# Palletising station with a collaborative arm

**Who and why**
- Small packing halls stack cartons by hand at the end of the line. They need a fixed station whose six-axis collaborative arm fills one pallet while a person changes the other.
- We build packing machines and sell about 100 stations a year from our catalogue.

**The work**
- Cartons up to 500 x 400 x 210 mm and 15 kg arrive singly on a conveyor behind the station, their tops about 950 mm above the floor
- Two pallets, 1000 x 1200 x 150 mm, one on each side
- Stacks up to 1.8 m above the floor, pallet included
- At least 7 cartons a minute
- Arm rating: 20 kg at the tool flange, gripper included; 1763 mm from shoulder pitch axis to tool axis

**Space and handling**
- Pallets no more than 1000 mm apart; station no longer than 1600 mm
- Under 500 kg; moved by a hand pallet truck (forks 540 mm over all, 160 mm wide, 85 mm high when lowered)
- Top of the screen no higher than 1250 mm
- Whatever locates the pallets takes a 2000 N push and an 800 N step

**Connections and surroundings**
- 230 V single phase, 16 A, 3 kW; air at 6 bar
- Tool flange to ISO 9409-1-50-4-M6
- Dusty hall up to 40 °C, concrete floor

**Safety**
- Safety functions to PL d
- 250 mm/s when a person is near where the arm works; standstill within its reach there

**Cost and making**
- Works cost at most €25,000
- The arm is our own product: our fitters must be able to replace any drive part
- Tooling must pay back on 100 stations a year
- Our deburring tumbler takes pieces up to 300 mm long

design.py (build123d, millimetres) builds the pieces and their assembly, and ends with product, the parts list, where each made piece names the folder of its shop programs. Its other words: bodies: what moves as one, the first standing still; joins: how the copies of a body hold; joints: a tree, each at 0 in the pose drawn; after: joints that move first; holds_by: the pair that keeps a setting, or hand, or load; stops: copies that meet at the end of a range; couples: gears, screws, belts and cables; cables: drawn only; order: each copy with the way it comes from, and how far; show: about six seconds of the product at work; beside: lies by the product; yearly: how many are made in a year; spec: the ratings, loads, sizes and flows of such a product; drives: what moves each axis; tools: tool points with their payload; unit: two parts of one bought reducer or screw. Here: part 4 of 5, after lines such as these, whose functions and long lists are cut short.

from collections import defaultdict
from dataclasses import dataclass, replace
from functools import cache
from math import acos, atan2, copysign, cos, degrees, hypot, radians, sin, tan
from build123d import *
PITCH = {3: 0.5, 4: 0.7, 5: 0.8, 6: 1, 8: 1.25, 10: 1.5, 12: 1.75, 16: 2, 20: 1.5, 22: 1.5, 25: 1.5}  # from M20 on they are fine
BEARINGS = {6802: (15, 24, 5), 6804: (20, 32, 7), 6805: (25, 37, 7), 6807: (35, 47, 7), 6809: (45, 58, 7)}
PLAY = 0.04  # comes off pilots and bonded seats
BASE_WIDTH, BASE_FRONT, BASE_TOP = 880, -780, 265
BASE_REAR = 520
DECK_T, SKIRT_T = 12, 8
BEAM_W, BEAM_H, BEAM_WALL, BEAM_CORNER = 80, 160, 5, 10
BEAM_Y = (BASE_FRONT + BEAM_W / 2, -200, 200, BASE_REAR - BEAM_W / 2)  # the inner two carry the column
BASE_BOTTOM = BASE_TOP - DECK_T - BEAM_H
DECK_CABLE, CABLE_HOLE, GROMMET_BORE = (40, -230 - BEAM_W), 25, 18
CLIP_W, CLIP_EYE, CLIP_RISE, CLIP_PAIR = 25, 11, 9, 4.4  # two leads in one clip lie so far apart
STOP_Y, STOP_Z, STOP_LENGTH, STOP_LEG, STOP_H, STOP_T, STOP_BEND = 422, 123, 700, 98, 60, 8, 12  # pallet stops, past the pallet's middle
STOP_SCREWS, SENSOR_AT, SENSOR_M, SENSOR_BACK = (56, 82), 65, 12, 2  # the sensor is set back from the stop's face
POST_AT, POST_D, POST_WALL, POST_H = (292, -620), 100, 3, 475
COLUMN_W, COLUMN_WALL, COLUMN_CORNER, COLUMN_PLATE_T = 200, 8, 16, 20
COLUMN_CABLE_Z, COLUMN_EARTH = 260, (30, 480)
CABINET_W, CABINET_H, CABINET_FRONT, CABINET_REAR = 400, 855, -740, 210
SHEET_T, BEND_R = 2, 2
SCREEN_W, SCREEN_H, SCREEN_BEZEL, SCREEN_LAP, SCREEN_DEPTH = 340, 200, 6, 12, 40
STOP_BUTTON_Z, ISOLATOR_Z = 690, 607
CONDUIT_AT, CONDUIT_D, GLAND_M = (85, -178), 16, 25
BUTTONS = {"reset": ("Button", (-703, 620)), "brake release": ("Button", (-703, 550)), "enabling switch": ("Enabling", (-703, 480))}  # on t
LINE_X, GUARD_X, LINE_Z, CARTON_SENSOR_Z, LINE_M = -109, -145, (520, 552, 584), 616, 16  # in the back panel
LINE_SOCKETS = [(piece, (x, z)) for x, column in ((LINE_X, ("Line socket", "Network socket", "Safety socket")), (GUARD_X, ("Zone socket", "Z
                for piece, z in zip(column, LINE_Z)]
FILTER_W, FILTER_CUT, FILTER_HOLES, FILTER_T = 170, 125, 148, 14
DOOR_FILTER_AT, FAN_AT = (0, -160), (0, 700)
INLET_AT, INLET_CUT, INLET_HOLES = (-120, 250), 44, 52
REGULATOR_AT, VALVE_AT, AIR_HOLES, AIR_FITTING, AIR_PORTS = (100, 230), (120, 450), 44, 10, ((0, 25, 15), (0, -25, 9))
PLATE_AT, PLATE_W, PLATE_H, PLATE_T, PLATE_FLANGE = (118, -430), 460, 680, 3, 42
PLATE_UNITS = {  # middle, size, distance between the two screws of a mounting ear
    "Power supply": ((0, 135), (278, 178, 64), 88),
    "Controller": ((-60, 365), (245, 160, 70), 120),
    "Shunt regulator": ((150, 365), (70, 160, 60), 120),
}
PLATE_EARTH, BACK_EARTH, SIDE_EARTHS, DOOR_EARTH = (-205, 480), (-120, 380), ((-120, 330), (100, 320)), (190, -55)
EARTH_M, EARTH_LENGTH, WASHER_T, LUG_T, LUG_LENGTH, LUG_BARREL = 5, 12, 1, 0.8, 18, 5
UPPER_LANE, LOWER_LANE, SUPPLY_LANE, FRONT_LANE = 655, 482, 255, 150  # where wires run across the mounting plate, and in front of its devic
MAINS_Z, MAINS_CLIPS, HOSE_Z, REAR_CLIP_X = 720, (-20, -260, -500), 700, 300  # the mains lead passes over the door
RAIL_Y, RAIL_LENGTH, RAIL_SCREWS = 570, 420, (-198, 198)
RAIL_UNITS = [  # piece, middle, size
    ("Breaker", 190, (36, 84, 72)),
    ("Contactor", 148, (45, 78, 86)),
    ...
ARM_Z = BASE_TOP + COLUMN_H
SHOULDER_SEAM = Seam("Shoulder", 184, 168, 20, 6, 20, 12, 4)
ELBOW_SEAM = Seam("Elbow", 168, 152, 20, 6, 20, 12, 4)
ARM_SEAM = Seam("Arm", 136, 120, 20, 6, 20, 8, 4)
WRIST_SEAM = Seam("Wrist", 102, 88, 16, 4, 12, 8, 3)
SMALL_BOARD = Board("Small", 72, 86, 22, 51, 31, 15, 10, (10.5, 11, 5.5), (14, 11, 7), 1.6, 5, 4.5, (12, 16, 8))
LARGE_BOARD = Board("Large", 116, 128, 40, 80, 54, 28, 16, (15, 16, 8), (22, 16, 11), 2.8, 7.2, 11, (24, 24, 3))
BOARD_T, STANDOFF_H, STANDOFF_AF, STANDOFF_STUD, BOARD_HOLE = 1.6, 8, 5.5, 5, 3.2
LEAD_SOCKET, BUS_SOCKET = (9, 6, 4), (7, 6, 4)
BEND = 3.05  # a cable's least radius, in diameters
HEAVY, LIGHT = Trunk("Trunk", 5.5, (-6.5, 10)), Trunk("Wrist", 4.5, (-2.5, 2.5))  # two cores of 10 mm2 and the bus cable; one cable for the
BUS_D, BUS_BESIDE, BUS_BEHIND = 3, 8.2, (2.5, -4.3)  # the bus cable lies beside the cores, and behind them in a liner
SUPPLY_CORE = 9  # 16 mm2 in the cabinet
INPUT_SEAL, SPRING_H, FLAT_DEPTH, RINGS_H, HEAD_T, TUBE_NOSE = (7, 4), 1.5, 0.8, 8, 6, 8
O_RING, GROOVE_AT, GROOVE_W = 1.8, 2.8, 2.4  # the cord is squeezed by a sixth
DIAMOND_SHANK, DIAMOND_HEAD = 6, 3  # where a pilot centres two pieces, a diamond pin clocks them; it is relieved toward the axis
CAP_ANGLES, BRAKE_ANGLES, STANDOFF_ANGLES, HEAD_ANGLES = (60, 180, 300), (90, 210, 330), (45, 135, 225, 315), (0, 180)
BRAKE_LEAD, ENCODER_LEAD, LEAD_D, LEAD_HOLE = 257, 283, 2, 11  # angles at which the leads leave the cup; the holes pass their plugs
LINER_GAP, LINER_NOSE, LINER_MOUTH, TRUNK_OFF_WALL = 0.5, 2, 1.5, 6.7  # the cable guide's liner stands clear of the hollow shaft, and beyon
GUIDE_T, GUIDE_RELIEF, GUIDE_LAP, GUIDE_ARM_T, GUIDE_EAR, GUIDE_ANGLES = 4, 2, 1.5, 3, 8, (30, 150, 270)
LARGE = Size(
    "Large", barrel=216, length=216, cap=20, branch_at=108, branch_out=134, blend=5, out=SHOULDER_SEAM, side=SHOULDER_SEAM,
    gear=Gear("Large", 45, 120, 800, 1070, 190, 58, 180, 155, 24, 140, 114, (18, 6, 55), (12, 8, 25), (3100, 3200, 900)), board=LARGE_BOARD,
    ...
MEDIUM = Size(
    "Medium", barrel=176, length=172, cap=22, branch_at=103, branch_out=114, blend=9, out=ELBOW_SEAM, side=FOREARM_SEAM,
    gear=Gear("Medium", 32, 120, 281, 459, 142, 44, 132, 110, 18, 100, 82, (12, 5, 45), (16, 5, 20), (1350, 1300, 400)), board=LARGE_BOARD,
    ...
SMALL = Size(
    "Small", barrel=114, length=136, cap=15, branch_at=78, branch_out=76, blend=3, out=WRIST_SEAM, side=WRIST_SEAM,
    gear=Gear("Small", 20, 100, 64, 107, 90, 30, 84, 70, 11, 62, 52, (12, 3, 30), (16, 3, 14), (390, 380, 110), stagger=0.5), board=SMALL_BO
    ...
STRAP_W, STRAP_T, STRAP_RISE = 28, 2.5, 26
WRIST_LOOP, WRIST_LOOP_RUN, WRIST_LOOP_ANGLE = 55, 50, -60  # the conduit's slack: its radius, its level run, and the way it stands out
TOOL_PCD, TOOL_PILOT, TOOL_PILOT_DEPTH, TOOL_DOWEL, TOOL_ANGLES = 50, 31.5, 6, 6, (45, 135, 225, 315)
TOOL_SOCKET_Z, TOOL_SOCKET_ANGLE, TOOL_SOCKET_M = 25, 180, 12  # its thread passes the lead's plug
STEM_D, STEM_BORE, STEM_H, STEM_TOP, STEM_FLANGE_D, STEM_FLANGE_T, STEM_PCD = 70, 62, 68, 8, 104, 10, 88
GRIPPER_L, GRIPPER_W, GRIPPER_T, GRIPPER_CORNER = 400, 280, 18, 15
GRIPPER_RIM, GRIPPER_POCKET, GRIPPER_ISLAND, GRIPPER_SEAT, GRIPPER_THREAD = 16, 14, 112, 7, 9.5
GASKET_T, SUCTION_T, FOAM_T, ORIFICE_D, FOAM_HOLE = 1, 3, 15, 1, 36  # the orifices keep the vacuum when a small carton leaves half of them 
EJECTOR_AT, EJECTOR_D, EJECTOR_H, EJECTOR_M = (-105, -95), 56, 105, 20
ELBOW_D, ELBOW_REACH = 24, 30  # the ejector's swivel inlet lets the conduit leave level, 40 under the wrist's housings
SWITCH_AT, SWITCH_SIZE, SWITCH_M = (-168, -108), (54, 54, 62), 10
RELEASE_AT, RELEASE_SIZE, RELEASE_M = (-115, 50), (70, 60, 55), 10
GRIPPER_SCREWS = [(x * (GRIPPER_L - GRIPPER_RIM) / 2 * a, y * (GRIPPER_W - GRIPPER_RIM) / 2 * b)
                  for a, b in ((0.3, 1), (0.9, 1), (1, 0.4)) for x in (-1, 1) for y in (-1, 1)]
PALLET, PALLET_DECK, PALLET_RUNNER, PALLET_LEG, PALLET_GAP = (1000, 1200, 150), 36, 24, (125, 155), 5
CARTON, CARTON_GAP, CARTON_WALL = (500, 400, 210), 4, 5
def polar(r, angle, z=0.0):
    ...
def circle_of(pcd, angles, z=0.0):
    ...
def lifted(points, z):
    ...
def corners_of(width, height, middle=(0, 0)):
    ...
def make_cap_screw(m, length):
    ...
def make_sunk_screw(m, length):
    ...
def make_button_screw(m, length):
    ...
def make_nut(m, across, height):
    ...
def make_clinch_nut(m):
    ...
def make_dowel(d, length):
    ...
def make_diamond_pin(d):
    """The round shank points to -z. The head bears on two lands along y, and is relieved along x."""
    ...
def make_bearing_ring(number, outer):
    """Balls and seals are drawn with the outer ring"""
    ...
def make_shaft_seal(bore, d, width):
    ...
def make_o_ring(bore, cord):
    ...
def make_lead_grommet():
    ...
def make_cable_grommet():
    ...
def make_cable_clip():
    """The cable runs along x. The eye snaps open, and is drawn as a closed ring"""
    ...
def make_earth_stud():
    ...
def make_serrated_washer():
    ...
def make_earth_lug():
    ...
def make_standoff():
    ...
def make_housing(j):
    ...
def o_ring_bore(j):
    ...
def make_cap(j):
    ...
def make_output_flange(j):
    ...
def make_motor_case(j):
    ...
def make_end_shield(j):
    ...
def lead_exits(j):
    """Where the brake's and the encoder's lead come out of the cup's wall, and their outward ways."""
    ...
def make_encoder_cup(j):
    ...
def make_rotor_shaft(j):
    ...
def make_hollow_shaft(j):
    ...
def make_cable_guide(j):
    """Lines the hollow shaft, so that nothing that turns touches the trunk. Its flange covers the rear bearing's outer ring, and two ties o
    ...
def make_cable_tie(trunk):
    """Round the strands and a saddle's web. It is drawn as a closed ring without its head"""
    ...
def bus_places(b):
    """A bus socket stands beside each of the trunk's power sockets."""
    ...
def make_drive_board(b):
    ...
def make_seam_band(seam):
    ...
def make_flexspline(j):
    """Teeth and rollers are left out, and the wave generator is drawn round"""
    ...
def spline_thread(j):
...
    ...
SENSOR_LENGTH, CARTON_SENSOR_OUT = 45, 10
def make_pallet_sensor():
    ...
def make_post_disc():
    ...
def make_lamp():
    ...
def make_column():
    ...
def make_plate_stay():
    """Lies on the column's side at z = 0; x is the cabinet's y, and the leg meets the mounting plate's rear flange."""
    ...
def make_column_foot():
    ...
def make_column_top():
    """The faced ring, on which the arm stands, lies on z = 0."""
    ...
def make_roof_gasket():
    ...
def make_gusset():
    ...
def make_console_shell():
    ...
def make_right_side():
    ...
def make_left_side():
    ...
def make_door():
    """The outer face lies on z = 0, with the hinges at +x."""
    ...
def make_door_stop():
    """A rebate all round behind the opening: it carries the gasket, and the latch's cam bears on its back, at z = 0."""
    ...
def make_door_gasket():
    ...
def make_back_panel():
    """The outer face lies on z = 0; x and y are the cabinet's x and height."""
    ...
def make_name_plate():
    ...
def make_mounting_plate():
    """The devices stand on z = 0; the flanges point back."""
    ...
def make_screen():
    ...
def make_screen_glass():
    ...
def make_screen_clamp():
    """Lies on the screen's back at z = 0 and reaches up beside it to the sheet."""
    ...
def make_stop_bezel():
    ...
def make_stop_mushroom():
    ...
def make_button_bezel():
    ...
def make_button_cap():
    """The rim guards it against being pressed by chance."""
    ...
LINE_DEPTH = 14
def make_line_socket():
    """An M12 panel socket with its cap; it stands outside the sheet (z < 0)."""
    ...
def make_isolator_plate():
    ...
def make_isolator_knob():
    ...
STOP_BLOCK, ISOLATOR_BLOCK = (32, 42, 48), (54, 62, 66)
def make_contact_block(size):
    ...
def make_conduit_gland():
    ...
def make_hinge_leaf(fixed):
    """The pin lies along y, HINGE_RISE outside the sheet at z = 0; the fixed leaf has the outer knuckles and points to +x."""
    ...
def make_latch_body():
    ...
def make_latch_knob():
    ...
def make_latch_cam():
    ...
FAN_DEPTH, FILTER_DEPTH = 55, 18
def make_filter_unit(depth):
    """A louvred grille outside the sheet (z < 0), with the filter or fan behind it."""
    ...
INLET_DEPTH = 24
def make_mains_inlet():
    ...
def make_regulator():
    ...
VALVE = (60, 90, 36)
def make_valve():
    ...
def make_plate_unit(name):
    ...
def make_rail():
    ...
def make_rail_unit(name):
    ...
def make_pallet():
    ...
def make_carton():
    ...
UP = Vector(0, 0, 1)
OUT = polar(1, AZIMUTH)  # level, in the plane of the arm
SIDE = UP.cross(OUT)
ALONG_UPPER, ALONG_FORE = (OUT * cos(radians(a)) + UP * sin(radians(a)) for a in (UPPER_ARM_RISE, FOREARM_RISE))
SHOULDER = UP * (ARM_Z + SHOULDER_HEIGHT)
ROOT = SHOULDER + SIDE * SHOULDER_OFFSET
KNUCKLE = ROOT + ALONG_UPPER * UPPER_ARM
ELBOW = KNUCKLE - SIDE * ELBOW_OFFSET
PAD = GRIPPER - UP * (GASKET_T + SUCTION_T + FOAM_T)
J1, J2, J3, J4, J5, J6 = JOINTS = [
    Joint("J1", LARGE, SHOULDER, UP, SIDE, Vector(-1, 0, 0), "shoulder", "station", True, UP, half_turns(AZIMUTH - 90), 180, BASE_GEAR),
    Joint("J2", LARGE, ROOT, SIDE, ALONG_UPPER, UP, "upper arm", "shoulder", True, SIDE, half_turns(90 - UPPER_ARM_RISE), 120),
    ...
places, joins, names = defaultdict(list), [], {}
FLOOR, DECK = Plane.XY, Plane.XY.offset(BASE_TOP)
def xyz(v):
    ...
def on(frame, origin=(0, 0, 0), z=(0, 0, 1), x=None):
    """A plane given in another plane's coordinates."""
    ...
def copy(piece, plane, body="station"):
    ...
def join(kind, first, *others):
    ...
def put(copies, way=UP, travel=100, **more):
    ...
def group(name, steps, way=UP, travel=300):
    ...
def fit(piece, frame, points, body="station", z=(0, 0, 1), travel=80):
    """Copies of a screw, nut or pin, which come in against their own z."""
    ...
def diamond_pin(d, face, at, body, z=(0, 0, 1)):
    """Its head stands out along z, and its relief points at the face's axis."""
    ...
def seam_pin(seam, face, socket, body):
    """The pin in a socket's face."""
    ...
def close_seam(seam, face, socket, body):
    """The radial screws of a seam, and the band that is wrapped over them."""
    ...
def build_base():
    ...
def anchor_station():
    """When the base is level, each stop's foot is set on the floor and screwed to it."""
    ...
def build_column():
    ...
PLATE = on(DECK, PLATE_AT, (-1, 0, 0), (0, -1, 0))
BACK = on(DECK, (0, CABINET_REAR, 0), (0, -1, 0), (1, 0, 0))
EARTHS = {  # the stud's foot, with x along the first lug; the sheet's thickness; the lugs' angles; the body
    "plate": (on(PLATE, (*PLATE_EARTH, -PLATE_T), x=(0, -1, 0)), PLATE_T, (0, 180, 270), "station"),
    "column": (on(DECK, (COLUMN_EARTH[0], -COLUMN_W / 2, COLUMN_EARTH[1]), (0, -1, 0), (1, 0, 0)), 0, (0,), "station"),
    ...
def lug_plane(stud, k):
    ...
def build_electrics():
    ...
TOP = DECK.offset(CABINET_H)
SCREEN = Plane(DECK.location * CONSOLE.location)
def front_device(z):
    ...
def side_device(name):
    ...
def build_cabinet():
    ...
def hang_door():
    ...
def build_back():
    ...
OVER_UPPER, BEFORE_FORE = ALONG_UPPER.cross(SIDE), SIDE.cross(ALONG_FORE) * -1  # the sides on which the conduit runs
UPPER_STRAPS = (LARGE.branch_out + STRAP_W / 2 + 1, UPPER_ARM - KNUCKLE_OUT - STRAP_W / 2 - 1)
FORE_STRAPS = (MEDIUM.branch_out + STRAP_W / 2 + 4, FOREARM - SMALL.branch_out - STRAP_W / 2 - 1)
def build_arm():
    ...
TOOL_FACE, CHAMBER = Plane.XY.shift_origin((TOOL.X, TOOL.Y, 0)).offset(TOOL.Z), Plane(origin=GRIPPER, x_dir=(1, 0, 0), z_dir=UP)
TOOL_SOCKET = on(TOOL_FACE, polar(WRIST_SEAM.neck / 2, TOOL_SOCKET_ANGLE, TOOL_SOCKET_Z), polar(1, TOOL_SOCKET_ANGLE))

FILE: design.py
def build_tool():
    flange, stem = copy("Tool flange", TOOL_FACE, "tool"), copy("Gripper stem", CHAMBER.offset(GRIPPER_T), "tool")
    dowel = diamond_pin(TOOL_DOWEL, TOOL_FACE, polar(TOOL_PCD / 2, 0), "tool", (0, 0, -1))
    plate, pad = copy("Suction plate", CHAMBER.offset(-GASKET_T - SUCTION_T), "tool"), copy("Foam pad", CHAMBER.offset(-GASKET_T - SUCTION_T - FOAM_T), "tool")
    join("press", flange, dowel)
    join("glue", plate, pad)  # its adhesive back
    body, gaskets = copy("Gripper body", CHAMBER, "tool"), [copy(piece, CHAMBER.offset(-GASKET_T), "tool") for piece in ("Gripper gasket", "Island gasket")]
    props = [copy("Prop pad", on(CHAMBER, (*at, -GASKET_T)), "tool") for at in PROPS]
    join("glue", body, gaskets[1], *props)  # their adhesive backs
    board = copy("Tool board", TOOL_FACE.offset(TOOL_BOARD_TOP - BOARD_T), "tool")
    sockets = [copy("Tool board socket", on(TOOL_FACE, (*at, TOOL_BOARD_TOP), x=(*way, 0)), "tool") for at, way in TOOL_BOARD_SOCKETS]
    join("solder", board, *sockets)
    seam = (WRIST_SEAM, Plane(TOOL_FACE.location * TOOL_FLANGE_FACE.location), flange, "tool")
    # The tool socket is screwed in with its lead loose, and plugged to the board while the flange is open
    wrist_end = [put(flange), put(copy("Tool socket", TOOL_SOCKET, "tool"), TOOL_SOCKET.z_dir, 30), fit("Standoff", TOOL_FACE, TOOL_STANDOFFS, "tool"),
                 *group("tool board", [put(board), put(sockets)], UP, 60), fit("Screw M3x6", TOOL_FACE, lifted(TOOL_STANDOFFS, TOOL_BOARD_TOP), "tool"), seam_pin(*seam)]
    key = diamond_pin(TOOL_DOWEL, CHAMBER, STEM_DOWEL + UP * GRIPPER_T, "tool")
    join("press", body, key)
    gripper = [
        put(body), put(key),
        *(put(copy(piece, on(CHAMBER, (*at, GRIPPER_T)), "tool")) for piece, at in (("Ejector", EJECTOR_AT), ("Vacuum switch", SWITCH_AT), ("Release valve", RELEASE_AT))),
        put(gaskets + props, -UP), put(plate, -UP),
        fit("Countersunk screw M4x12", CHAMBER, lifted(GRIPPER_SCREWS + ISLAND_SCREWS, -GASKET_T - SUCTION_T), "tool", (0, 0, -1)), put(pad, -UP)]
    return [
        *group("tool flange", wrist_end, -UP, 100), *close_seam(*seam), put(dowel, -UP), put(stem, -UP),
        fit("Screw M6x20", TOOL_FACE, circle_of(TOOL_PCD, TOOL_ANGLES, -STEM_TOP), "tool", (0, 0, -1)),
        *group("gripper", gripper, -UP, 150), fit("Screw M6x20", CHAMBER, lifted(STEM_SCREWS, GRIPPER_SEAT), "tool", (0, 0, -1))]


PALLET_X, PALLET_Y = BASE_WIDTH / 2 + PALLET_GAP + PALLET[0] / 2, BASE_FRONT + PALLET[1] / 2


def slot(hand, column, row, layer):
    """The middle of a carton's underside on a pallet."""
    return Vector(hand * PALLET_X + (column - 0.5) * CARTON[0], PALLET_Y + (row - 1) * CARTON[1], PALLET[2] + layer * CARTON[2])


def load_pallets():
    pallets = [copy("Pallet", on(FLOOR, (hand * PALLET_X, PALLET_Y))) for hand in (1, -1)]
    steps = [put(pallets, (0, -1, 0), PALLET[1] + 100)]
    below = defaultdict(lambda: pallets[0])
    for layer in range(3):
        cells = [(column, row) for column in range(2) for row in range(layer // 2, 3)]
        cartons = [copy("Carton", on(FLOOR, slot(1, *cell, layer))) for cell in cells]
        for cell, carton in zip(cells, cartons):
            join("rests", carton, below[cell])
            below[cell] = carton
        steps.append(put(cartons, (1, 0, 0), PALLET[0] + 100))
    return steps + [put(copy("Carton", on(FLOOR, PAD - UP * CARTON[2]), "tool"), -UP, 50)]


# Every screw of arm, column and gripper goes in with medium threadlocker, and the gripper's ports with thread sealant; neither is drawn
order = [*group("base", build_base()), *build_column(), *build_electrics(), *build_cabinet(), *hang_door(), *build_arm(), *build_back(), *build_tool(),
         *anchor_station(), *load_pallets()]


def each(piece, shape):
    return [place * shape for place in places[piece]]


if __name__ == "__main__":
    assembly = Compound(children=[
        *each("Deck", make_deck()),  # Deck
        *each("Cross beam", make_cross_beam()),  # Cross beam
        *each("Skirt", make_skirt()),  # Skirt
        *each("Foot pad", make_foot_pad()),  # Foot pad
        *each("Cable grommet", make_cable_grommet()),  # Cable grommet
        *each("Cable clip", make_cable_clip()),  # Cable clip
        *each("Levelling foot", make_levelling_foot()),  # Levelling foot
        *each("Floor anchor", make_floor_anchor()),  # Floor anchor
        *each("Pallet stop", make_pallet_stop()),  # Pallet stop
        *each("Stop rib", make_stop_rib()),  # Stop rib
        *each("Stop foot", make_stop_foot()),  # Stop foot
        *each("Pallet sensor", make_pallet_sensor()),  # Pallet sensor
        *each("Signal post", make_tube(POST_D, POST_WALL, POST_H)),  # Signal post
        *each("Post disc", make_post_disc()),  # Post disc
        *each("Signal lamp", make_lamp()),  # Signal lamp
        *each("Column foot", make_column_foot()),  # Column foot
        *each("Column", make_column()),  # Column
        *each("Column top", make_column_top()),  # Column top
        *each("Roof gasket", make_roof_gasket()),  # Roof gasket
        *each("Gusset", make_gusset()),  # Gusset
        *each("Serrated washer", make_serrated_washer()),  # Serrated washer
        *each("Earth lug", make_earth_lug()),  # Earth lug
        *each("Mounting plate", make_mounting_plate()),  # Mounting plate
        *each("Earth stud", make_earth_stud()),  # Earth stud
        *each("Power supply", make_plate_unit("Power supply")),  # Power supply
        *each("Controller", make_plate_unit("Controller")),  # Controller
        *each("Shunt regulator", make_plate_unit("Shunt regulator")),  # Shunt regulator
        *each("Rail", make_rail()),  # Rail
        *each("Breaker", make_rail_unit("Breaker")),  # Breaker
        *each("Contactor", make_rail_unit("Contactor")),  # Contactor
        *each("Fuse block", make_rail_unit("Fuse block")),  # Fuse block
        *each("Control supply", make_rail_unit("Control supply")),  # Control supply
        *each("Safety relay", make_rail_unit("Safety relay")),  # Safety relay
        *each("Safety controller", make_rail_unit("Safety controller")),  # Safety controller
        *each("Trunk breaker", make_rail_unit("Trunk breaker")),  # Trunk breaker
        *each("Terminal block", make_rail_unit("Terminal block")),  # Terminal block
        *each("Plate stay", make_plate_stay()),  # Plate stay
        *each("Console shell", make_console_shell()),  # Console shell
        *each("Right side", make_right_side()),  # Right side
        *each("Left side", make_left_side()),  # Left side
        *each("Door stop", make_door_stop()),  # Door stop
        *each("Door gasket", make_door_gasket()),  # Door gasket
        *each("Screen", make_screen()),  # Screen
        *each("Screen glass", make_screen_glass()),  # Screen glass
        *each("Name plate", make_name_plate()),  # Name plate
        *each("Screen clamp", make_screen_clamp()),  # Screen clamp
        *each("Conduit gland", make_conduit_gland()),  # Conduit gland
        *each("Stop bezel", make_stop_bezel()),  # Stop bezel
        *each("Stop mushroom", make_stop_mushroom()),  # Stop mushroom
        *each("Stop contacts", make_contact_block(STOP_BLOCK)),  # Stop contacts
        *each("Isolator plate", make_isolator_plate()),  # Isolator plate
        *each("Isolator knob", make_isolator_knob()),  # Isolator knob
        *each("Isolator contacts", make_contact_block(ISOLATOR_BLOCK)),  # Isolator contacts
        *each("Button bezel", make_button_bezel()),  # Button bezel
        *each("Button cap", make_button_cap()),  # Button cap
        *each("Button contacts", make_contact_block(STOP_BLOCK)),  # Button contacts
        *each("Enabling bezel", make_button_bezel()),  # Enabling bezel
        *each("Enabling cap", make_button_cap()),  # Enabling cap
        *each("Enabling contacts", make_contact_block(STOP_BLOCK)),  # Enabling contacts
        *each("Door", make_door()),  # Door
        *each("Inlet filter", make_filter_unit(FILTER_DEPTH)),  # Inlet filter
        *each("Latch body", make_latch_body()),  # Latch body
        *each("Latch knob", make_latch_knob()),  # Latch knob
        *each("Fixed hinge leaf", make_hinge_leaf(fixed=True)),  # Fixed hinge leaf
        *each("Moving hinge leaf", make_hinge_leaf(fixed=False)),  # Moving hinge leaf
        *each("Latch cam", make_latch_cam()),  # Latch cam
        *each("Back panel", make_back_panel()),  # Back panel
        *each("Filter fan", make_filter_unit(FAN_DEPTH)),  # Filter fan
        *each("Mains inlet", make_mains_inlet()),  # Mains inlet
        *each("Air regulator", make_regulator()),  # Air regulator
        *each("Air valve", make_valve()),  # Air valve
        *each("Line socket", make_line_socket()),  # Line socket
        *each("Network socket", make_line_socket()),  # Network socket
        *each("Safety socket", make_line_socket()),  # Safety socket
        *each("Zone socket", make_line_socket()),  # Zone socket
        *each("Reset socket", make_line_socket()),  # Reset socket
        *each("Carton sensor", make_pallet_sensor()),  # Carton sensor
        *each("Arm foot", make_arm_foot()),  # Arm foot
        *each("Large housing", make_housing(LARGE)),  # Large housing
        *each("Large motor case", make_motor_case(LARGE)),  # Large motor case
        *each("Large stator", make_stator(LARGE)),  # Large stator
        *each("Large end shield", make_end_shield(LARGE)),  # Large end shield
        *each("Large brake", make_brake(LARGE)),  # Large brake
        *each("Base flexspline", make_flexspline(LARGE)),  # Base flexspline
        *each("Large encoder cup", make_encoder_cup(LARGE)),  # Large encoder cup
        *each("Large read head", make_read_head(LARGE)),  # Large read head
        *each("Large rotor shaft", make_rotor_shaft(LARGE)),  # Large rotor shaft
        *each("Large magnet ring", make_magnet_ring(LARGE)),  # Large magnet ring
        *each("Base wave generator", make_wave_generator(LARGE)),  # Base wave generator
        *each("Large brake disc", make_brake_disc(LARGE)),  # Large brake disc
        *each("Large motor ring", make_motor_ring(LARGE)),  # Large motor ring
        *each("Base circular spline", make_circular_spline(LARGE)),  # Base circular spline
        *each("Large output flange", make_output_flange(LARGE)),  # Large output flange
        *each("Large hollow shaft", make_hollow_shaft(LARGE)),  # Large hollow shaft
        *each("Large cable guide", make_cable_guide(LARGE)),  # Large cable guide
        *each("Large output ring", make_output_ring(LARGE)),  # Large output ring
        *each("Large input seal", make_input_seal(LARGE)),  # Large input seal
        *each("Large output seal", make_shaft_seal(*LARGE.seal)),  # Large output seal
        *each("Large tube seal", make_tube_seal(LARGE)),  # Large tube seal
        *each("Large heat pad", make_heat_pad(LARGE_BOARD)),  # Large heat pad
        *each("Heat block", make_heat_block()),  # Heat block
        *each("Large wave spring", make_wave_spring(LARGE)),  # Large wave spring
        *each("Large drive board", make_drive_board(LARGE_BOARD)),  # Large drive board
        *each("Large trunk socket", make_socket(*LARGE_BOARD.trunk)),  # Large trunk socket
        *each("Large motor socket", make_socket(*LARGE_BOARD.socket)),  # Large motor socket
        *each("Brake socket", make_socket(*LEAD_SOCKET)),  # Brake socket
        *each("Encoder socket", make_socket(*LEAD_SOCKET)),  # Encoder socket
        *each("Bus socket", make_socket(*BUS_SOCKET)),  # Bus socket
        *each("Large cap", make_cap(LARGE)),  # Large cap
        *each("Large O-ring", make_o_ring(o_ring_bore(LARGE), O_RING)),  # Large O-ring
        *each("Lead grommet", make_lead_grommet()),  # Lead grommet
        *each("Trunk tie", make_cable_tie(HEAVY)),  # Trunk tie
        *each("Wrist tie", make_cable_tie(LIGHT)),  # Wrist tie
        *each("Large flexspline", make_flexspline(LARGE)),  # Large flexspline
        *each("Large wave generator", make_wave_generator(LARGE)),  # Large wave generator
        *each("Large circular spline", make_circular_spline(LARGE)),  # Large circular spline
        *each("Shoulder band", make_seam_band(SHOULDER_SEAM)),  # Shoulder band
        *each("Upper arm tube", make_link_tube(*UPPER_TUBE)),  # Upper arm tube
        *each("Upper arm root", make_tube_end(*ARM_ROOT)),  # Upper arm root
        *each("Upper arm end", make_tube_end(*ARM_END)),  # Upper arm end
        *each("Knuckle", make_knuckle()),  # Knuckle
        *each("Arm band", make_seam_band(ARM_SEAM)),  # Arm band
        *each("Medium housing", make_housing(MEDIUM)),  # Medium housing
        *each("Medium motor case", make_motor_case(MEDIUM)),  # Medium motor case
        *each("Medium stator", make_stator(MEDIUM)),  # Medium stator
        *each("Medium end shield", make_end_shield(MEDIUM)),  # Medium end shield
        *each("Medium brake", make_brake(MEDIUM)),  # Medium brake
        *each("Medium flexspline", make_flexspline(MEDIUM)),  # Medium flexspline
        *each("Medium encoder cup", make_encoder_cup(MEDIUM)),  # Medium encoder cup
        *each("Medium read head", make_read_head(MEDIUM)),  # Medium read head
        *each("Medium rotor shaft", make_rotor_shaft(MEDIUM)),  # Medium rotor shaft
        *each("Medium magnet ring", make_magnet_ring(MEDIUM)),  # Medium magnet ring
        *each("Medium wave generator", make_wave_generator(MEDIUM)),  # Medium wave generator
        *each("Medium brake disc", make_brake_disc(MEDIUM)),  # Medium brake disc
        *each("Medium motor ring", make_motor_ring(MEDIUM)),  # Medium motor ring
        *each("Medium circular spline", make_circular_spline(MEDIUM)),  # Medium circular spline
        *each("Medium output flange", make_output_flange(MEDIUM)),  # Medium output flange
        *each("Medium hollow shaft", make_hollow_shaft(MEDIUM)),  # Medium hollow shaft
        *each("Medium cable guide", make_cable_guide(MEDIUM)),  # Medium cable guide
        *each("Medium output ring", make_output_ring(MEDIUM)),  # Medium output ring
        *each("Medium input seal", make_input_seal(MEDIUM)),  # Medium input seal
        *each("Medium output seal", make_shaft_seal(*MEDIUM.seal)),  # Medium output seal
        *each("Medium tube seal", make_tube_seal(MEDIUM)),  # Medium tube seal
        *each("Medium wave spring", make_wave_spring(MEDIUM)),  # Medium wave spring
        *each("Medium drive board", make_drive_board(LARGE_BOARD)),  # Medium drive board
        *each("Medium cap", make_cap(MEDIUM)),  # Medium cap
        *each("Medium O-ring", make_o_ring(o_ring_bore(MEDIUM), O_RING)),  # Medium O-ring
        *each("Elbow band", make_seam_band(ELBOW_SEAM)),  # Elbow band
        *each("Forearm tube", make_link_tube(*FOREARM_TUBE)),  # Forearm tube
        *each("Forearm root", make_tube_end(*FOREARM_ROOT)),  # Forearm root
        *each("Forearm end", make_tube_end(*FOREARM_END)),  # Forearm end
        *each("Wrist band", make_seam_band(WRIST_SEAM)),  # Wrist band
        *each("Small housing", make_housing(SMALL)),  # Small housing
        *each("Small motor case", make_motor_case(SMALL)),  # Small motor case
        *each("Small stator", make_stator(SMALL)),  # Small stator
        *each("Small end shield", make_end_shield(SMALL)),  # Small end shield
        *each("Small brake", make_brake(SMALL)),  # Small brake
        *each("Small flexspline", make_flexspline(SMALL)),  # Small flexspline
        *each("Small encoder cup", make_encoder_cup(SMALL)),  # Small encoder cup
        *each("Small read head", make_read_head(SMALL)),  # Small read head
        *each("Small rotor shaft", make_rotor_shaft(SMALL)),  # Small rotor shaft
        *each("Small magnet ring", make_magnet_ring(SMALL)),  # Small magnet ring
        *each("Small wave generator", make_wave_generator(SMALL)),  # Small wave generator
        *each("Small brake disc", make_brake_disc(SMALL)),  # Small brake disc
        *each("Small motor ring", make_motor_ring(SMALL)),  # Small motor ring
        *each("Small circular spline", make_circular_spline(SMALL)),  # Small circular spline
        *each("Small output flange", make_output_flange(SMALL)),  # Small output flange
        *each("Small hollow shaft", make_hollow_shaft(SMALL)),  # Small hollow shaft
        *each("Small cable guide", make_cable_guide(SMALL)),  # Small cable guide
        *each("Small output ring", make_output_ring(SMALL)),  # Small output ring
        *each("Small input seal", make_input_seal(SMALL)),  # Small input seal
        *each("Small output seal", make_shaft_seal(*SMALL.seal)),  # Small output seal
        *each("Small tube seal", make_tube_seal(SMALL)),  # Small tube seal
        *each("Small heat pad", make_heat_pad(SMALL_BOARD)),  # Small heat pad
        *each("Small wave spring", make_wave_spring(SMALL)),  # Small wave spring
        *each("Small drive board", make_drive_board(SMALL_BOARD)),  # Small drive board
        *each("Small trunk socket", make_socket(*SMALL_BOARD.trunk)),  # Small trunk socket
        *each("Small motor socket", make_socket(*SMALL_BOARD.socket)),  # Small motor socket
        *each("Small cap", make_cap(SMALL)),  # Small cap
        *each("Small O-ring", make_o_ring(o_ring_bore(SMALL), O_RING)),  # Small O-ring
        *each("Root strap", make_conduit_strap(SHOULDER_SEAM.neck)),  # Root strap
        *each("Upper arm strap", make_conduit_strap(ARM_SEAM.neck)),  # Upper arm strap
        *each("Forearm strap", make_conduit_strap(WRIST_SEAM.neck)),  # Forearm strap
        *each("Tool flange", make_tool_flange()),  # Tool flange
        *each("Gripper stem", make_gripper_stem()),  # Gripper stem
        *each("Suction plate", make_suction_plate()),  # Suction plate
        *each("Foam pad", make_foam_pad()),  # Foam pad
        *each("Gripper body", make_gripper_body()),  # Gripper body
        *each("Gripper gasket", make_gripper_gasket()),  # Gripper gasket
        *each("Island gasket", make_island_gasket()),  # Island gasket
        *each("Prop pad", make_prop_pad()),  # Prop pad
        *each("Tool board", make_tool_board()),  # Tool board
        *each("Tool board socket", make_socket(*LEAD_SOCKET)),  # Tool board socket
        *each("Ejector", make_ejector()),  # Ejector
        *each("Vacuum switch", make_port_block(SWITCH_SIZE, SWITCH_M)),  # Vacuum switch
        *each("Release valve", make_port_block(RELEASE_SIZE, RELEASE_M)),  # Release valve
        *each("Tool socket", make_tool_socket()),  # Tool socket
        *each("Pallet", make_pallet()),  # Pallet
        *each("Carton", make_carton()),  # Carton
        *each("Bearing 6802 inner", make_bearing_ring(6802, outer=False)),  # Bearing 6802 inner
        *each("Bearing 6802 outer", make_bearing_ring(6802, outer=True)),  # Bearing 6802 outer
        *each("Bearing 6804 inner", make_bearing_ring(6804, outer=False)),  # Bearing 6804 inner
        *each("Bearing 6804 outer", make_bearing_ring(6804, outer=True)),  # Bearing 6804 outer
        *each("Bearing 6805 inner", make_bearing_ring(6805, outer=False)),  # Bearing 6805 inner
        *each("Bearing 6805 outer", make_bearing_ring(6805, outer=True)),  # Bearing 6805 outer
        *each("Bearing 6807 inner", make_bearing_ring(6807, outer=False)),  # Bearing 6807 inner
        *each("Bearing 6807 outer", make_bearing_ring(6807, outer=True)),  # Bearing 6807 outer
        *each("Bearing 6809 inner", make_bearing_ring(6809, outer=False)),  # Bearing 6809 inner
        *each("Bearing 6809 outer", make_bearing_ring(6809, outer=True)),  # Bearing 6809 outer
        *each("Button screw M3x8", make_button_screw(3, 8)),  # Button screw M3x8
        *each("Button screw M4x8", make_button_screw(4, 8)),  # Button screw M4x8
        *each("Button screw M5x8", make_button_screw(5, 8)),  # Button screw M5x8
        *each("Button screw M5x10", make_button_screw(5, 10)),  # Button screw M5x10
        *each("Clinch nut M4", make_clinch_nut(4)),  # Clinch nut M4
        *each("Clinch nut M5", make_clinch_nut(5)),  # Clinch nut M5
        *each("Clinch nut M6", make_clinch_nut(6)),  # Clinch nut M6
        *each("Countersunk screw M3x12", make_sunk_screw(3, 12)),  # Countersunk screw M3x12
        *each("Countersunk screw M4x12", make_sunk_screw(4, 12)),  # Countersunk screw M4x12
        *each("Countersunk screw M5x16", make_sunk_screw(5, 16)),  # Countersunk screw M5x16
        *each("Countersunk screw M6x20", make_sunk_screw(6, 20)),  # Countersunk screw M6x20
        *each("Dowel 6x10", make_dowel(6, 10)),  # Dowel 6x10
        *each("Dowel 8x20", make_dowel(8, 20)),  # Dowel 8x20
        *each("Diamond pin 3", make_diamond_pin(3)),  # Diamond pin 3
        *each("Diamond pin 4", make_diamond_pin(4)),  # Diamond pin 4
        *each("Diamond pin 5", make_diamond_pin(5)),  # Diamond pin 5
        *each("Diamond pin 6", make_diamond_pin(6)),  # Diamond pin 6
        *each("Nut M5", make_nut(5, 8, 4.7)),  # Nut M5
        *each("Nut M16", make_nut(16, 24, 14.8)),  # Nut M16
        *each("Ring nut M16", make_nut(16, 19, 3)),  # Ring nut M16
        *each("Ring nut M22", make_nut(22, 27, 5)),  # Ring nut M22
        *each("Ring nut M25", make_nut(25, 32, 6)),  # Ring nut M25
        *each("Screw M3x6", make_cap_screw(3, 6)),  # Screw M3x6
        *each("Screw M3x10", make_cap_screw(3, 10)),  # Screw M3x10
        *each("Screw M3x12", make_cap_screw(3, 12)),  # Screw M3x12
        *each("Screw M3x14", make_cap_screw(3, 14)),  # Screw M3x14
        *each("Screw M3x20", make_cap_screw(3, 20)),  # Screw M3x20
        *each("Screw M3x30", make_cap_screw(3, 30)),  # Screw M3x30
        *each("Screw M4x10", make_cap_screw(4, 10)),  # Screw M4x10
        *each("Screw M4x12", make_cap_screw(4, 12)),  # Screw M4x12
        *each("Screw M4x20", make_cap_screw(4, 20)),  # Screw M4x20
        *each("Screw M4x30", make_cap_screw(4, 30)),  # Screw M4x30
        *each("Screw M4x35", make_cap_screw(4, 35)),  # Screw M4x35
        *each("Screw M5x20", make_cap_screw(5, 20)),  # Screw M5x20
        *each("Screw M5x45", make_cap_screw(5, 45)),  # Screw M5x45
        *each("Screw M6x12", make_cap_screw(6, 12)),  # Screw M6x12
        *each("Screw M6x20", make_cap_screw(6, 20)),  # Screw M6x20
        *each("Screw M6x55", make_cap_screw(6, 55)),  # Screw M6x55
        *each("Screw M8x16", make_cap_screw(8, 16)),  # Screw M8x16
        *each("Screw M8x25", make_cap_screw(8, 25)),  # Screw M8x25
        *each("Screw M8x50", make_cap_screw(8, 50)),  # Screw M8x50
        *each("Screw M10x16", make_cap_screw(10, 16)),  # Screw M10x16
        *each("Screw M10x35", make_cap_screw(10, 35)),  # Screw M10x35
        *each("Screw M12x35", make_cap_screw(12, 35)),  # Screw M12x35
        *each("Standoff", make_standoff()),  # Standoff
        *each("Thin nut M12", make_nut(12, 18, 6)),  # Thin nut M12
    ])

# ================================================================ cables
WIRE, TRUNK, EARTH, HOSE = "grey rubber", "orange rubber", "green and yellow rubber", "blue rubber"


def way(frame, *points, body="station"):
    return [(body, frame.from_local_coords(p)) for p in points]


def cable(d, finish, corners, bend=None):
    """A cable along straight runs, with bends of a little over three diameters at its corners, unless their radius is given."""
    runs = [(b[1] - a[1]).normalized() for a, b in zip(corners, corners[1:])]
    through = [(*corners[0], runs[0])]
    for (body, at), before, after in zip(corners[1:], runs, runs[1:]):
        back = (bend or BEND * d) * tan(radians(before.get_angle(after)) / 2)
        through += [(body, at - before * back, before), (body, at + after * back, after)] if back > 0.2 else [(body, at, after)]
    through.append((*corners[-1], runs[-1]))
    apart = [p for p, after in zip(through, through[1:]) if (p[1] - after[1]).length > 1] + through[-1:]
    return {"d": d, "finish": finish, "through": [[body, xyz(at), xyz(along)] for body, at, along in apart]}


def plug_height(j, socket):
    return j.z_board + BOARD_T + socket[2] / 2


def in_liner(joint, x, y, lying=None):
    """From a place in the liner's mouth to its front. lying: the way in which the strands lie side by side beyond it; they twist into that on their way."""
    j, frame, steps = joint.size, joint.frame, 4 if lying else 1
    twist, length = frame.x_dir.get_signed_angle(lying, frame.z_dir) if lying else 0, j.z_shield + TUBE_NOSE + LINER_NOSE
    points = [Vector(x, y + j.trunk_at, j.z_shield - length * k / steps).rotate(Axis.Z, twist * k / steps) for k in range(steps + 1)]
    return way(frame, *points[:-1], body=joint.housing_body) + way(frame, points[-1], body=joint.output_body)


def through_shaft(joint, x=0, lying=None):
    """From the board over the saddle and down the liner."""
    j = joint.size
    return way(joint.frame, (x, j.board.inner_mouth, j.z_trunk), (x, j.trunk_at, j.z_trunk), body=joint.housing_body) + in_liner(joint, x, 0, lying)


def through_branch(joint, y=0):
    """From the board over the tab and past the motor, into the side branch."""
    j = joint.size
    return way(joint.frame, (j.board.mouth, y, j.z_trunk), (j.lane, y, j.z_trunk), (j.lane, y, j.branch_at), body=joint.housing_body)


def bus_through_shaft(joint, lying):
    """From its own socket to the cores' side, and behind them into the liner."""
    j, (x, y) = joint.size, BUS_BEHIND
    ((side, mouth), _), z = bus_places(j.board)[0], plug_height(j, BUS_SOCKET)
    return way(joint.frame, (side, mouth, z), (side, mouth - 6, z), (BUS_BESIDE, j.trunk_at + 12, z), (BUS_BESIDE, j.trunk_at, z), (x, j.trunk_at + y, j.z_cup + GUIDE_T),
               body=joint.housing_body) + in_liner(joint, x, y, lying)


def bus_through_branch(joint):
    j = joint.size
    ((mouth, side), _), z = bus_places(j.board)[1], plug_height(j, BUS_SOCKET)
    return way(joint.frame, (mouth, side, z), (mouth + 6, side, z), (j.lane, BUS_BESIDE, z), (j.lane, BUS_BESIDE, j.branch_at + BUS_BEHIND[1]), body=joint.housing_body)

def heavy_trunk():
    """Plus, minus and bus cable: from the terminal block up the column to J1, on to J2, and through the upper arm to J3."""
    z, across, shift = BASE_TOP + COLUMN_PLATE_T + COLUMN_CABLE_Z, Vector(1, 0, 0), -sum(HEAVY.row) / 2
    cores, (shoulder, arm) = [k * LARGE_BOARD.pin_pitch / 2 for k in (-1, 1)], (joint.frame.y_dir for joint in (J1, J2))

    def feed(side, behind=0):
        start, x = terminal("Terminal block", -1, 1.5 * side, 24), side + shift
        return leaving(start, LOWER_LANE, PLATE_AT[0] - x) + way(FLOOR, (x, PLATE_AT[1] - start[0], z), (x, behind, z), (side, behind, ARM_Z))

    def knuckle(side, behind=0):
        return [("upper arm", KNUCKLE + arm * side + (SIDE + ALONG_UPPER) * behind)]

    power = [route for x in cores for route in (feed(x) + through_shaft(J1, x, across)[::-1], through_branch(J1, x) + through_shaft(J2, x, shoulder)[::-1],
                                                through_branch(J2, x) + knuckle(x) + through_shaft(J3, x, arm)[::-1])]
    bus = (feed(BUS_BESIDE, BUS_BEHIND[1]) + bus_through_shaft(J1, across)[::-1], bus_through_branch(J1) + bus_through_shaft(J2, shoulder)[::-1],
           bus_through_branch(J2) + knuckle(BUS_BESIDE, BUS_BEHIND[1]) + bus_through_shaft(J3, arm)[::-1])
    return [cable(HEAVY.d, TRUNK, route) for route in power] + [cable(BUS_D, WIRE, route) for route in bus]


def joint_leads(joint):
    j, b, body = joint.size, joint.size.board, joint.housing_body
    z, z_lead, coil = plug_height(j, b.socket), plug_height(j, LEAD_SOCKET), min(j.notch_at, j.stator_d / 2 - 3) - 1
    leads = [cable(j.phases, TRUNK, way(joint.frame, (-coil, 0, j.z_case - j.winding + 1), (-j.notch_at, 0, j.z_shield), (-b.mouth - 4.6 * j.phases, 0, z), (-b.mouth, 0, z), body=body))]
    for (place, out), d, x in zip(lead_exits(j), (j.brake_d, j.head_d), (-b.lead_x, b.lead_x)):
        edge, level = b.width / 2 + 6, UP * place.Z
        leads.append(cable(LEAD_D, WIRE, way(joint.frame, level + out * d / 2, level + out * (edge + 1), (x, -edge, z_lead), (x, -b.mouth, z_lead), body=body)))
    return leads


def terminal(piece, edge, x=0, z=30, number=0):
    """A terminal on the upper (1) or lower (-1) edge of a device on the mounting plate."""
    if piece in PLATE_UNITS:
        (at_x, at_y), size, _ = PLATE_UNITS[piece]
    else:
        at_x, at_y, size = [(px, RAIL_Y, size) for name, px, size in RAIL_UNITS if name == piece][number]
    return at_x + x, at_y + edge * size[1] / 2, z


def jumper(d, a, b, lane, finish=WIRE):
    return cable(d, finish, way(PLATE, a, (a[0], lane, a[2]), (b[0], lane, b[2]), b))


def leaving(a, lane, out=FRONT_LANE):
    """From a terminal into its lane, and forward clear of the devices."""
    return way(PLATE, a, (a[0], lane, a[2]), (a[0], lane, out))


def under_deck(a, shift, end):
    (x, y), start = DECK_CABLE, leaving(a, LOWER_LANE, FRONT_LANE + 20)
    front = start[-1][1]
    return cable(4, WIRE, start + way(FLOOR, (front.X, front.Y, BASE_TOP + 90), (x + shift[0], y + shift[1], BASE_TOP + 30), (x + shift[0], y + shift[1], end[0][1].Z)) + end)


def from_lug(stud, k=0):
    return way(lug_plane(stud, k), (LUG_LENGTH, 0, LUG_BARREL / 2), (LUG_LENGTH + 22, 0, LUG_BARREL / 2), body=EARTHS[stud][3])


def sensor_way(hand):
    """Round the beams and close under the deck, clear of the hand truck's forks."""
    x, low, high, clear = DECK_CABLE[0] + 2.5 * hand, BASE_BOTTOM - CLIP_RISE, BASE_TOP - DECK_T - CLIP_RISE, BEAM_W / 2 + 14
    out, rear, (_, first, second, _) = hand * (BASE_WIDTH / 2 + SENSOR_AT), BASE_REAR + CLIP_RISE, BEAM_Y
    under = [(first - clear, high - 20), (first - clear, low), (first + clear, low), (first + clear, high), (second - clear, high), (second - clear, low), (rear, low)]
    return way(FLOOR, *((x, y, z) for y, z in under), (x + 60 * hand, rear, STOP_Z), (out, rear, STOP_Z), (out, STOP_Y + SENSOR_BACK + SENSOR_LENGTH, STOP_Z))


def earth_wires():
    """From the inlet to the mounting plate; from there to column and cabinet; from the cabinet to back panel and door, with slack for the hinges."""
    (x, y), wall = INLET_AT, 20 - CABINET_W / 2
    routes = (
        way(BACK, (x, y - 14, INLET_DEPTH), (x, y - 14, 360)) + way(PLATE, (PLATE_EARTH[0], 400, 85), (PLATE_EARTH[0], 420, 12)) + from_lug("plate")[::-1],
        from_lug("plate", 2) + from_lug("column")[::-1],
        from_lug("plate", 1) + way(DECK, (60, -150, 526), (wall, -150, 526)) + from_lug("cabinet")[::-1],
        from_lug("cabinet rear") + way(DECK, (wall, 160, 240), (x - 20, 180, 280)) + from_lug("back")[::-1],
        from_lug("cabinet", 1) + way(DECK, (wall + 16, -130, 200), (wall + 16, -225, 200)) + from_lug("door")[::-1])
    return [cable(4, EARTH, route) for route in routes]


def eye(centre, along, at, side, d):
    return centre + along * at + side * strap_eye(d)


def conduit():
    """The air hose in its conduit. It slides in the straps' eyes, and has slack round the shoulder, over the elbow and in a bow at the wrist, from which it runs level to the ejector."""
    gland, ejector = TOP.from_local_coords(CONDUIT_AT), CHAMBER.from_local_coords((*EJECTOR_AT, GRIPPER_T + ELBOW_Z))
    root, top = (eye(ROOT, ALONG_UPPER, at, OVER_UPPER, d) for at, d in zip(UPPER_STRAPS, (SHOULDER_SEAM.neck, ARM_SEAM.neck)))
    elbow, wrist = (eye(ELBOW, ALONG_FORE, at, BEFORE_FORE, WRIST_SEAM.neck) for at in FORE_STRAPS)
    loop, grip = LARGE.barrel / 2 + 28, STRAP_W / 2 + 2
    across = polar(1, WRIST_LOOP_ANGLE)
    level = wrist + ALONG_FORE * grip + (across - UP) * WRIST_LOOP
    far, drop = level + across * WRIST_LOOP_RUN, level.Z - ejector.Z
    bow = [("forearm", level, across), ("forearm", far, across), ("forearm", far + (across - UP) * drop / 2, -UP), ("forearm", far - UP * drop, -across)]
    through = [
        ("station", gland - UP * 20, UP), ("station", gland + UP * 40, UP),
        ("shoulder", polar(loop, -110, SHOULDER.Z - 45), polar(1, -200, 0.3)), ("shoulder", polar(loop, -180, SHOULDER.Z - 15), polar(1, -270, 0.15)),
        ("shoulder", polar(loop + 65, -235, SHOULDER.Z + 40), polar(1, -290, 0.5)),
        ("upper arm", root - ALONG_UPPER * grip, ALONG_UPPER), ("upper arm", root + ALONG_UPPER * grip, ALONG_UPPER),
        ("upper arm", top - ALONG_UPPER * grip, ALONG_UPPER), ("upper arm", top + ALONG_UPPER * grip, ALONG_UPPER),
        ("upper arm", KNUCKLE + OVER_UPPER * 108 - SIDE * 12, ALONG_UPPER - SIDE * 0.2),
        ("upper arm", KNUCKLE + UP * 135 - SIDE * 60 + OUT * 25, OUT * 0.5 - SIDE * 0.85), ("forearm", ELBOW + OUT * 108 + UP * 10 + SIDE * 10, -UP - SIDE * 0.15),
        ("forearm", elbow - ALONG_FORE * grip, ALONG_FORE), ("forearm", elbow + ALONG_FORE * grip, ALONG_FORE),
        ("forearm", (elbow + wrist) / 2 + BEFORE_FORE * 25, ALONG_FORE),
        ("forearm", wrist - ALONG_FORE * grip, ALONG_FORE), ("forearm", wrist + ALONG_FORE * grip, ALONG_FORE), *bow, ("tool", ejector + across * ELBOW_REACH, -across)]
    return {"d": CONDUIT_D, "finish": "black rubber", "through": [[body, xyz(at), xyz(along.normalized())] for body, at, along in through]}


def line_lead(start, lane, at, depth=LINE_DEPTH):
    """From a terminal along the column, whose clips take two leads each, to the back panel."""
    (x, z), front, rear = at, CABINET_REAR + COLUMN_W / 2 + 10, CABINET_REAR - COLUMN_W / 2 - 10
    clip = z if x == LINE_X else z - CLIP_PAIR
    return cable(4, WIRE, leaving(start, lane, PLATE_AT[0] - x) + way(BACK, (LINE_X, clip, front), (LINE_X, clip, rear), (x, z, depth + 25), (x, z, depth)))


def station_cables():
    stop, isolator = (front_device(z).offset(-SHEET_T - size[2]) for z, size in ((STOP_BUTTON_Z, STOP_BLOCK), (ISOLATOR_Z, ISOLATOR_BLOCK)))
    valve_z = VALVE[2] / 2
    (air_x, air_y), (inlet_x, inlet_y), (valve_x, valve_y) = REGULATOR_AT, INLET_AT, VALVE_AT
    wall, beside = SHEET_T + CLIP_RISE - CABINET_W / 2, COLUMN_W / 2 + CLIP_RISE  # the clips' eyes on the left wall and on the column
    out = PLATE_AT[0] + beside
    return [
        cable(9, WIRE, way(BACK, (*INLET_AT, INLET_DEPTH)) + way(DECK, (inlet_x, 60, inlet_y), (wall, 60, inlet_y + 80), (wall, 60, MAINS_Z), (wall, -560, MAINS_Z),
                                                               (-12, -560, ISOLATOR_Z - 12)) + way(isolator, (-12, -12, 0))),
        cable(7, WIRE, leaving(terminal("Breaker", 1), UPPER_LANE + 10, 106) + way(isolator, (12, 12, -52), (12, 12, 0))),
        *earth_wires(),
        cable(6, WIRE, leaving(terminal("Breaker", -1, 6), LOWER_LANE + 14, 100) + leaving(terminal("Power supply", 1, 65), SUPPLY_LANE, 100)[::-1]),
        jumper(4, terminal("Breaker", -1, -8, 16), terminal("Control supply", -1, 0, 16), LOWER_LANE),
        jumper(4, terminal("Control supply", 1), terminal("Terminal block", 1, 36, 24), UPPER_LANE),
        jumper(3, terminal("Terminal block", 1, 24, 14), terminal("Safety controller", 1, -24, 14), UPPER_LANE),
        jumper(4, terminal("Safety controller", 1, 16, 14), terminal("Safety relay", 1, 0, 14), UPPER_LANE),
        cable(3, WIRE, leaving(terminal("Safety controller", -1, 28, 40), LOWER_LANE + 20, 90) + leaving(terminal("Power supply", 1, -25), SUPPLY_LANE, 90)[::-1]),
        *(jumper(3, terminal("Safety relay", -1, 6 * k - 3, 46 + 8 * k), terminal("Contactor", -1, -12, 46 + 8 * k, k), LOWER_LANE) for k in (0, 1)),
        jumper(4, terminal("Terminal block", -1, 40, 14), terminal("Controller", 1, 0, 14), LOWER_LANE),
        jumper(4, terminal("Safety controller", -1, -8, 24), terminal("Controller", 1, 50, 24), LOWER_LANE),
        # The motors' 48 V: supply, both contactors, trunk breaker, terminal block, with the shunt regulator on the arm's side; and the return to the supply
        cable(SUPPLY_CORE, TRUNK, leaving(terminal("Contactor", -1, 10, 42), LOWER_LANE, 115) + leaving(terminal("Power supply", 1, 20), SUPPLY_LANE, 115)[::-1]),
        jumper(SUPPLY_CORE, terminal("Contactor", 1, 8), terminal("Contactor", 1, -8, number=1), UPPER_LANE + 14, TRUNK),
        jumper(SUPPLY_CORE, terminal("Contactor", -1, 8, 34, 1), terminal("Trunk breaker", -1, 0, 34), LOWER_LANE + 12, TRUNK),
        jumper(SUPPLY_CORE, terminal("Trunk breaker", 1, 0, 42), terminal("Terminal block", 1, 0, 28), UPPER_LANE + 14, TRUNK),
        cable(SUPPLY_CORE, TRUNK, leaving(terminal("Terminal block", -1, -30, 28), LOWER_LANE, 90) + leaving(terminal("Power supply", 1, -100), SUPPLY_LANE, 90)[::-1]),
        jumper(6, terminal("Terminal block", -1, 22, 30), terminal("Shunt regulator", 1, 0, 36), LOWER_LANE - 12, TRUNK),
        # Ahead of the contactors, through the fuses: the boards' logic, and the brakes by way of the safety relay or the release button
        jumper(5, terminal("Contactor", -1, 0, 24), terminal("Fuse block", -1, 0, 24), LOWER_LANE + 26, TRUNK),
        jumper(3, terminal("Fuse block", 1, 4, 20), terminal("Terminal block", 1, 14, 20), UPPER_LANE - 10),
        jumper(3, terminal("Fuse block", 1, -4, 36), terminal("Safety relay", 1, 6, 36), UPPER_LANE - 16),
        jumper(3, terminal("Safety relay", -1, -7, 18), terminal("Terminal block", -1, 32, 18), LOWER_LANE + 26),
        *(cable(4, WIRE, leaving(terminal(unit, 1, x, 62), UPPER_LANE - drop, 190) + way(side_device(name), (0, 0, -SHEET_T - STOP_BLOCK[2] - 50), (0, 0, -SHEET_T - STOP_BLOCK[2])))
          for name, (unit, x, drop) in zip(BUTTONS, (("Safety controller", 10, 8), ("Safety relay", 0, 16), ("Safety controller", -10, 16)))),
        # To the line: conveyor, network, the infeed's guard with the line's stop, each pallet's scanner, the outside reset, and the sensor that looks at the pick place
        *(line_lead(terminal(unit, edge, x, z), LOWER_LANE + rise, at) for (_, at), (unit, edge, x, z, rise) in zip(LINE_SOCKETS, (
            ("Controller", 1, -92, 58, 8), ("Controller", 1, -40, 58, 14), ("Safety controller", -1, -28, 66, 20),
            ("Safety controller", -1, -16, 66, 2), ("Safety controller", -1, -2, 66, 8), ("Safety controller", -1, 18, 66, 14)))),
        line_lead(terminal("Controller", 1, 30, 62), LOWER_LANE + 26, (LINE_X, CARTON_SENSOR_Z), SENSOR_LENGTH - CARTON_SENSOR_OUT),
        cable(4, WIRE, leaving(terminal("Safety controller", 1, 24, 50), UPPER_LANE - 6, 118) + way(stop, (0, 0, -70), (0, 0, 0))),
        cable(6, WIRE, leaving(terminal("Controller", 1, 90, 50), LOWER_LANE) + way(SCREEN, (-32, 0, -SCREEN_DEPTH - 60), (-32, 0, -SCREEN_DEPTH))),
        cable(4, WIRE, leaving(terminal("Terminal block", 1, -30, 24), UPPER_LANE, out) + way(BACK, (-beside, UPPER_LANE, 80), (-beside, FAN_AT[1], 30), (-FILTER_CUT / 2, FAN_AT[1], 30))),
        cable(4, WIRE, leaving(terminal("Controller", 1, -60, 50), LOWER_LANE, out) + way(BACK, (-beside, LOWER_LANE, valve_z), (valve_x - VALVE[0] / 2, LOWER_LANE, valve_z))),
        cable(4, WIRE, leaving(terminal("Controller", 1, -80, 50), LOWER_LANE - 5, out)
              + way(BACK, (-beside, LOWER_LANE - 5, 100), (-beside + 20, air_y - 25, 36), (air_x, air_y - 25, 36), (air_x, air_y - 25, AIR_FITTING))),
        under_deck(terminal("Controller", 1, -6, 40), (0, -3), way(FLOOR, (*POST_AT, 200), (*POST_AT, BASE_TOP + POST_H - 12))),
        *(under_deck(terminal("Terminal block", -1, x, 30), (2.5 * hand, 2), sensor_way(hand)) for x, hand in ((-20, -1), (-40, 1))),
        cable(10, HOSE, way(BACK, (air_x, air_y + 25, AIR_FITTING), (air_x, air_y + 25, 60), (valve_x, valve_y - 90, valve_z), (valve_x, valve_y - VALVE[1] / 2, valve_z))),
        cable(10, HOSE, way(BACK, (valve_x, valve_y + VALVE[1] / 2, valve_z), (valve_x, HOSE_Z - 80, valve_z))
              + way(DECK, (beside, 110, HOSE_Z), (beside, -120, HOSE_Z), (*CONDUIT_AT, HOSE_Z + 60)) + way(TOP, (*CONDUIT_AT, -11))),
    ]


def arm_cables():
    """The trunk's strands lie loose, so that they can twist between the ties. Each length comes finished, with a plug on each power core and one on the bus cable,
    which go through a liner one behind the other. In the wrist all cores are drawn as one cable"""
    (bus_in, _), (tool_out, _) = TOOL_BOARD_SOCKETS
    (x, y), top, z_plug = RELEASE_AT, GRIPPER_T + RELEASE_SIZE[2], TOOL_BOARD_TOP + LEAD_SOCKET[2] / 2
    tool_leads = [
        cable(3, WIRE, way(TOOL_FACE, (*tool_out, z_plug), polar(WRIST_SEAM.neck / 2 - 9, TOOL_SOCKET_ANGLE, z_plug), body="tool")),
        cable(3, "black rubber", way(TOOL_SOCKET, (0, 0, 22), (0, 0, 42), body="tool") + way(CHAMBER, (x, y, top + 22), (x, y, top), body="tool")),
        cable(3, "black rubber", way(CHAMBER, (x - 20, y - RELEASE_SIZE[1] / 2, 40), (x - 20, -10, 40), (SWITCH_AT[0], -50, 40),
                                     (SWITCH_AT[0], SWITCH_AT[1] + SWITCH_SIZE[1] / 2, 40), body="tool"))]
    return [
        *heavy_trunk(),
        cable(LIGHT.d, TRUNK, through_branch(J3) + through_branch(J4)[::-1]),
        cable(LIGHT.d, TRUNK, through_shaft(J4) + through_branch(J5)[::-1]),
        cable(LIGHT.d, TRUNK, through_shaft(J5) + through_branch(J6)[::-1]),
        cable(BUS_D, WIRE, through_shaft(J6) + way(TOOL_FACE, (0, 0, z_plug), (*bus_in, z_plug), body="tool"), LIGHT.bend),
        *tool_leads, *(lead for joint in JOINTS for lead in joint_leads(joint)), conduit()]


# ================================================================ pieces
WHITE, BLACK, CAP_GREY, ANODISED = "#eef2f0 paint", "#16181a paint", "#8f95aa paint", "aluminium"
ALLOY, STEEL, SHEET_STEEL = "aluminium 6061-T6", "mild steel S235", "steel DC01"
CAST_ALLOY = "aluminium A356"


def made(material, finish, *pieces):
    return {p: {"folder": p.lower().replace(" ", "_"), "material": material, "finish": finish} for p in pieces}


def bought(what, finish, grams, material="steel", threads=(), **more):
    return {"bought": what, "finish": finish, "material": material, "grams": grams, **({"threads": list(threads)} if threads else {}), **more}


def tapped(points, m, depth, pitch=None):
    return [{"male": False, "d": m, "pitch": pitch or PITCH[m], "from": xyz(p), "to": xyz(Vector(p) + UP * depth)} for p in points]


def threaded(m, start, end, pitch=None):
    return [{"male": True, "d": m, "pitch": pitch or PITCH[m], "from": [0, 0, start], "to": [0, 0, end]}]


def gear_pieces(j, g):
    gear = f"strain wave reducer size {g.size}, {g.ratio}:1, hat type with crossed roller bearing"
    threads = tapped(circle_of(g.spline_pcd, g.flange_angles), g.flange_screw, spline_thread(j))
    return {f"{g.name} flexspline": bought(gear, "steel", g.grams[0]), f"{g.name} circular spline": bought(gear, "blackened steel", g.grams[1], threads=threads),
            f"{g.name} wave generator": bought(gear, "steel", g.grams[2])}


def joint_pieces(j):
    n, (stator, rotor, brake) = j.name, j.grams
    motor = f"frameless servo motor {j.stator_d} x {j.stack}, 48 V, {j.motor_nm} N m"
    holding = f"spring-applied brake 48 V, {j.brake_nm} N m, {j.brake_d} across"
    outside = BEARINGS[j.bearing][1]
    return {
        **made(CAST_ALLOY, WHITE, f"{n} housing"), **made(ALLOY, CAP_GREY, f"{n} cap"),
        **made(ALLOY, ANODISED, f"{n} output flange", f"{n} motor case", f"{n} end shield", f"{n} encoder cup"),
        **made("alloy steel 42CrMo4", "steel", f"{n} rotor shaft", f"{n} hollow shaft"), **made("PA12", "white plastic", f"{n} cable guide"),
        **gear_pieces(j, j.gear),
        f"{n} stator": bought(motor, "copper", stator), f"{n} magnet ring": bought(motor, "blackened steel", rotor),
        f"{n} brake": bought(holding, "blackened steel", round(0.9 * brake)), f"{n} brake disc": bought(holding, "steel", round(0.1 * brake)),
        f"{n} motor ring": bought(f"magnetic encoder ring, bore {j.shaft_d - 3}", "black plastic", j.shaft_d),
        f"{n} output ring": bought(f"magnetic encoder ring, bore {j.ring_bore:g}", "black plastic", j.tube_seat // 2),
        f"{n} read head": bought(f"two-track absolute encoder read head {j.head_d}, 3.3 V, SIL 2 with safety frames", "green plastic", j.head_d // 2, "aluminium", tapped(circle_of(j.head_pcd, HEAD_ANGLES, j.z_head), 3, -HEAD_T)),
        f"{n} wave spring": bought(f"wave spring washer for a {outside} bearing bore", "steel", 3, "spring steel"),
        f"{n} input seal": bought(f"shaft seal {j.shaft_d} x {j.shaft_d + INPUT_SEAL[0]} x {INPUT_SEAL[1]}", "black rubber", 4, "rubber NBR"),
        f"{n} tube seal": bought("shaft seal {} x {} x {}".format(j.tube_d, *j.tube_seal), "black rubber", j.tube_seal[0] // 5, "rubber NBR"),
        f"{n} output seal": bought("shaft seal {} x {} x {}".format(*j.seal), "black rubber", j.seal[0] // 2, "rubber NBR"),
        f"{n} O-ring": {"bought": f"ORING {o_ring_bore(j)}x{O_RING}"},
    }


def standard_pieces():
    standards = {"Screw": "ISO4762", "Countersunk screw": "ISO10642", "Button screw": "ISO7380", "Dowel": "ISO2338", "Clinch nut": "CLINCH", "Nut": "ISO4032"}
    found = {p: {"bought": f"{standards[kind]} {size}"} for p in places for kind, _, size in [p.rpartition(" ")] if kind in standards}
    for d in (3, 4, 5, 6):
        sold_as = f"diamond locating pin {d} x {DIAMOND_SHANK + DIAMOND_HEAD}, hardened and ground, shank s6, head {d - PLAY:g}"
        found[f"Diamond pin {d}"] = {"bought": sold_as, "finish": "steel", "material": "steel"}
    for number, (bore, d, width) in BEARINGS.items():
        unit = {"bought": f"BEARING {number}"} if bore <= 25 else bought(f"ball bearing {number}-2RS, {bore} x {d} x {width}", "steel", bore // 2)
        found.update({f"Bearing {number} {ring}": unit for ring in ("inner", "outer")})
    return found


STOP_BUTTON, ISOLATOR = "emergency stop button, 22 mm, twist to release", "main isolator handle, 22 mm, lockable"
PUSH_BUTTON, ENABLING = "guarded push button, 22 mm, with return spring", "three-position enabling switch, 22 mm, with return spring"
TOUCHSCREEN, HINGE, LATCH = "touchscreen panel 13.3 inch, 24 V 15 W", "surface hinge 50 x 50", "quarter-turn wing latch, 22 mm, with detents and key lock"
FILTER_THREADS = tapped(corners_of(FILTER_HOLES, FILTER_HOLES), 4, -10)
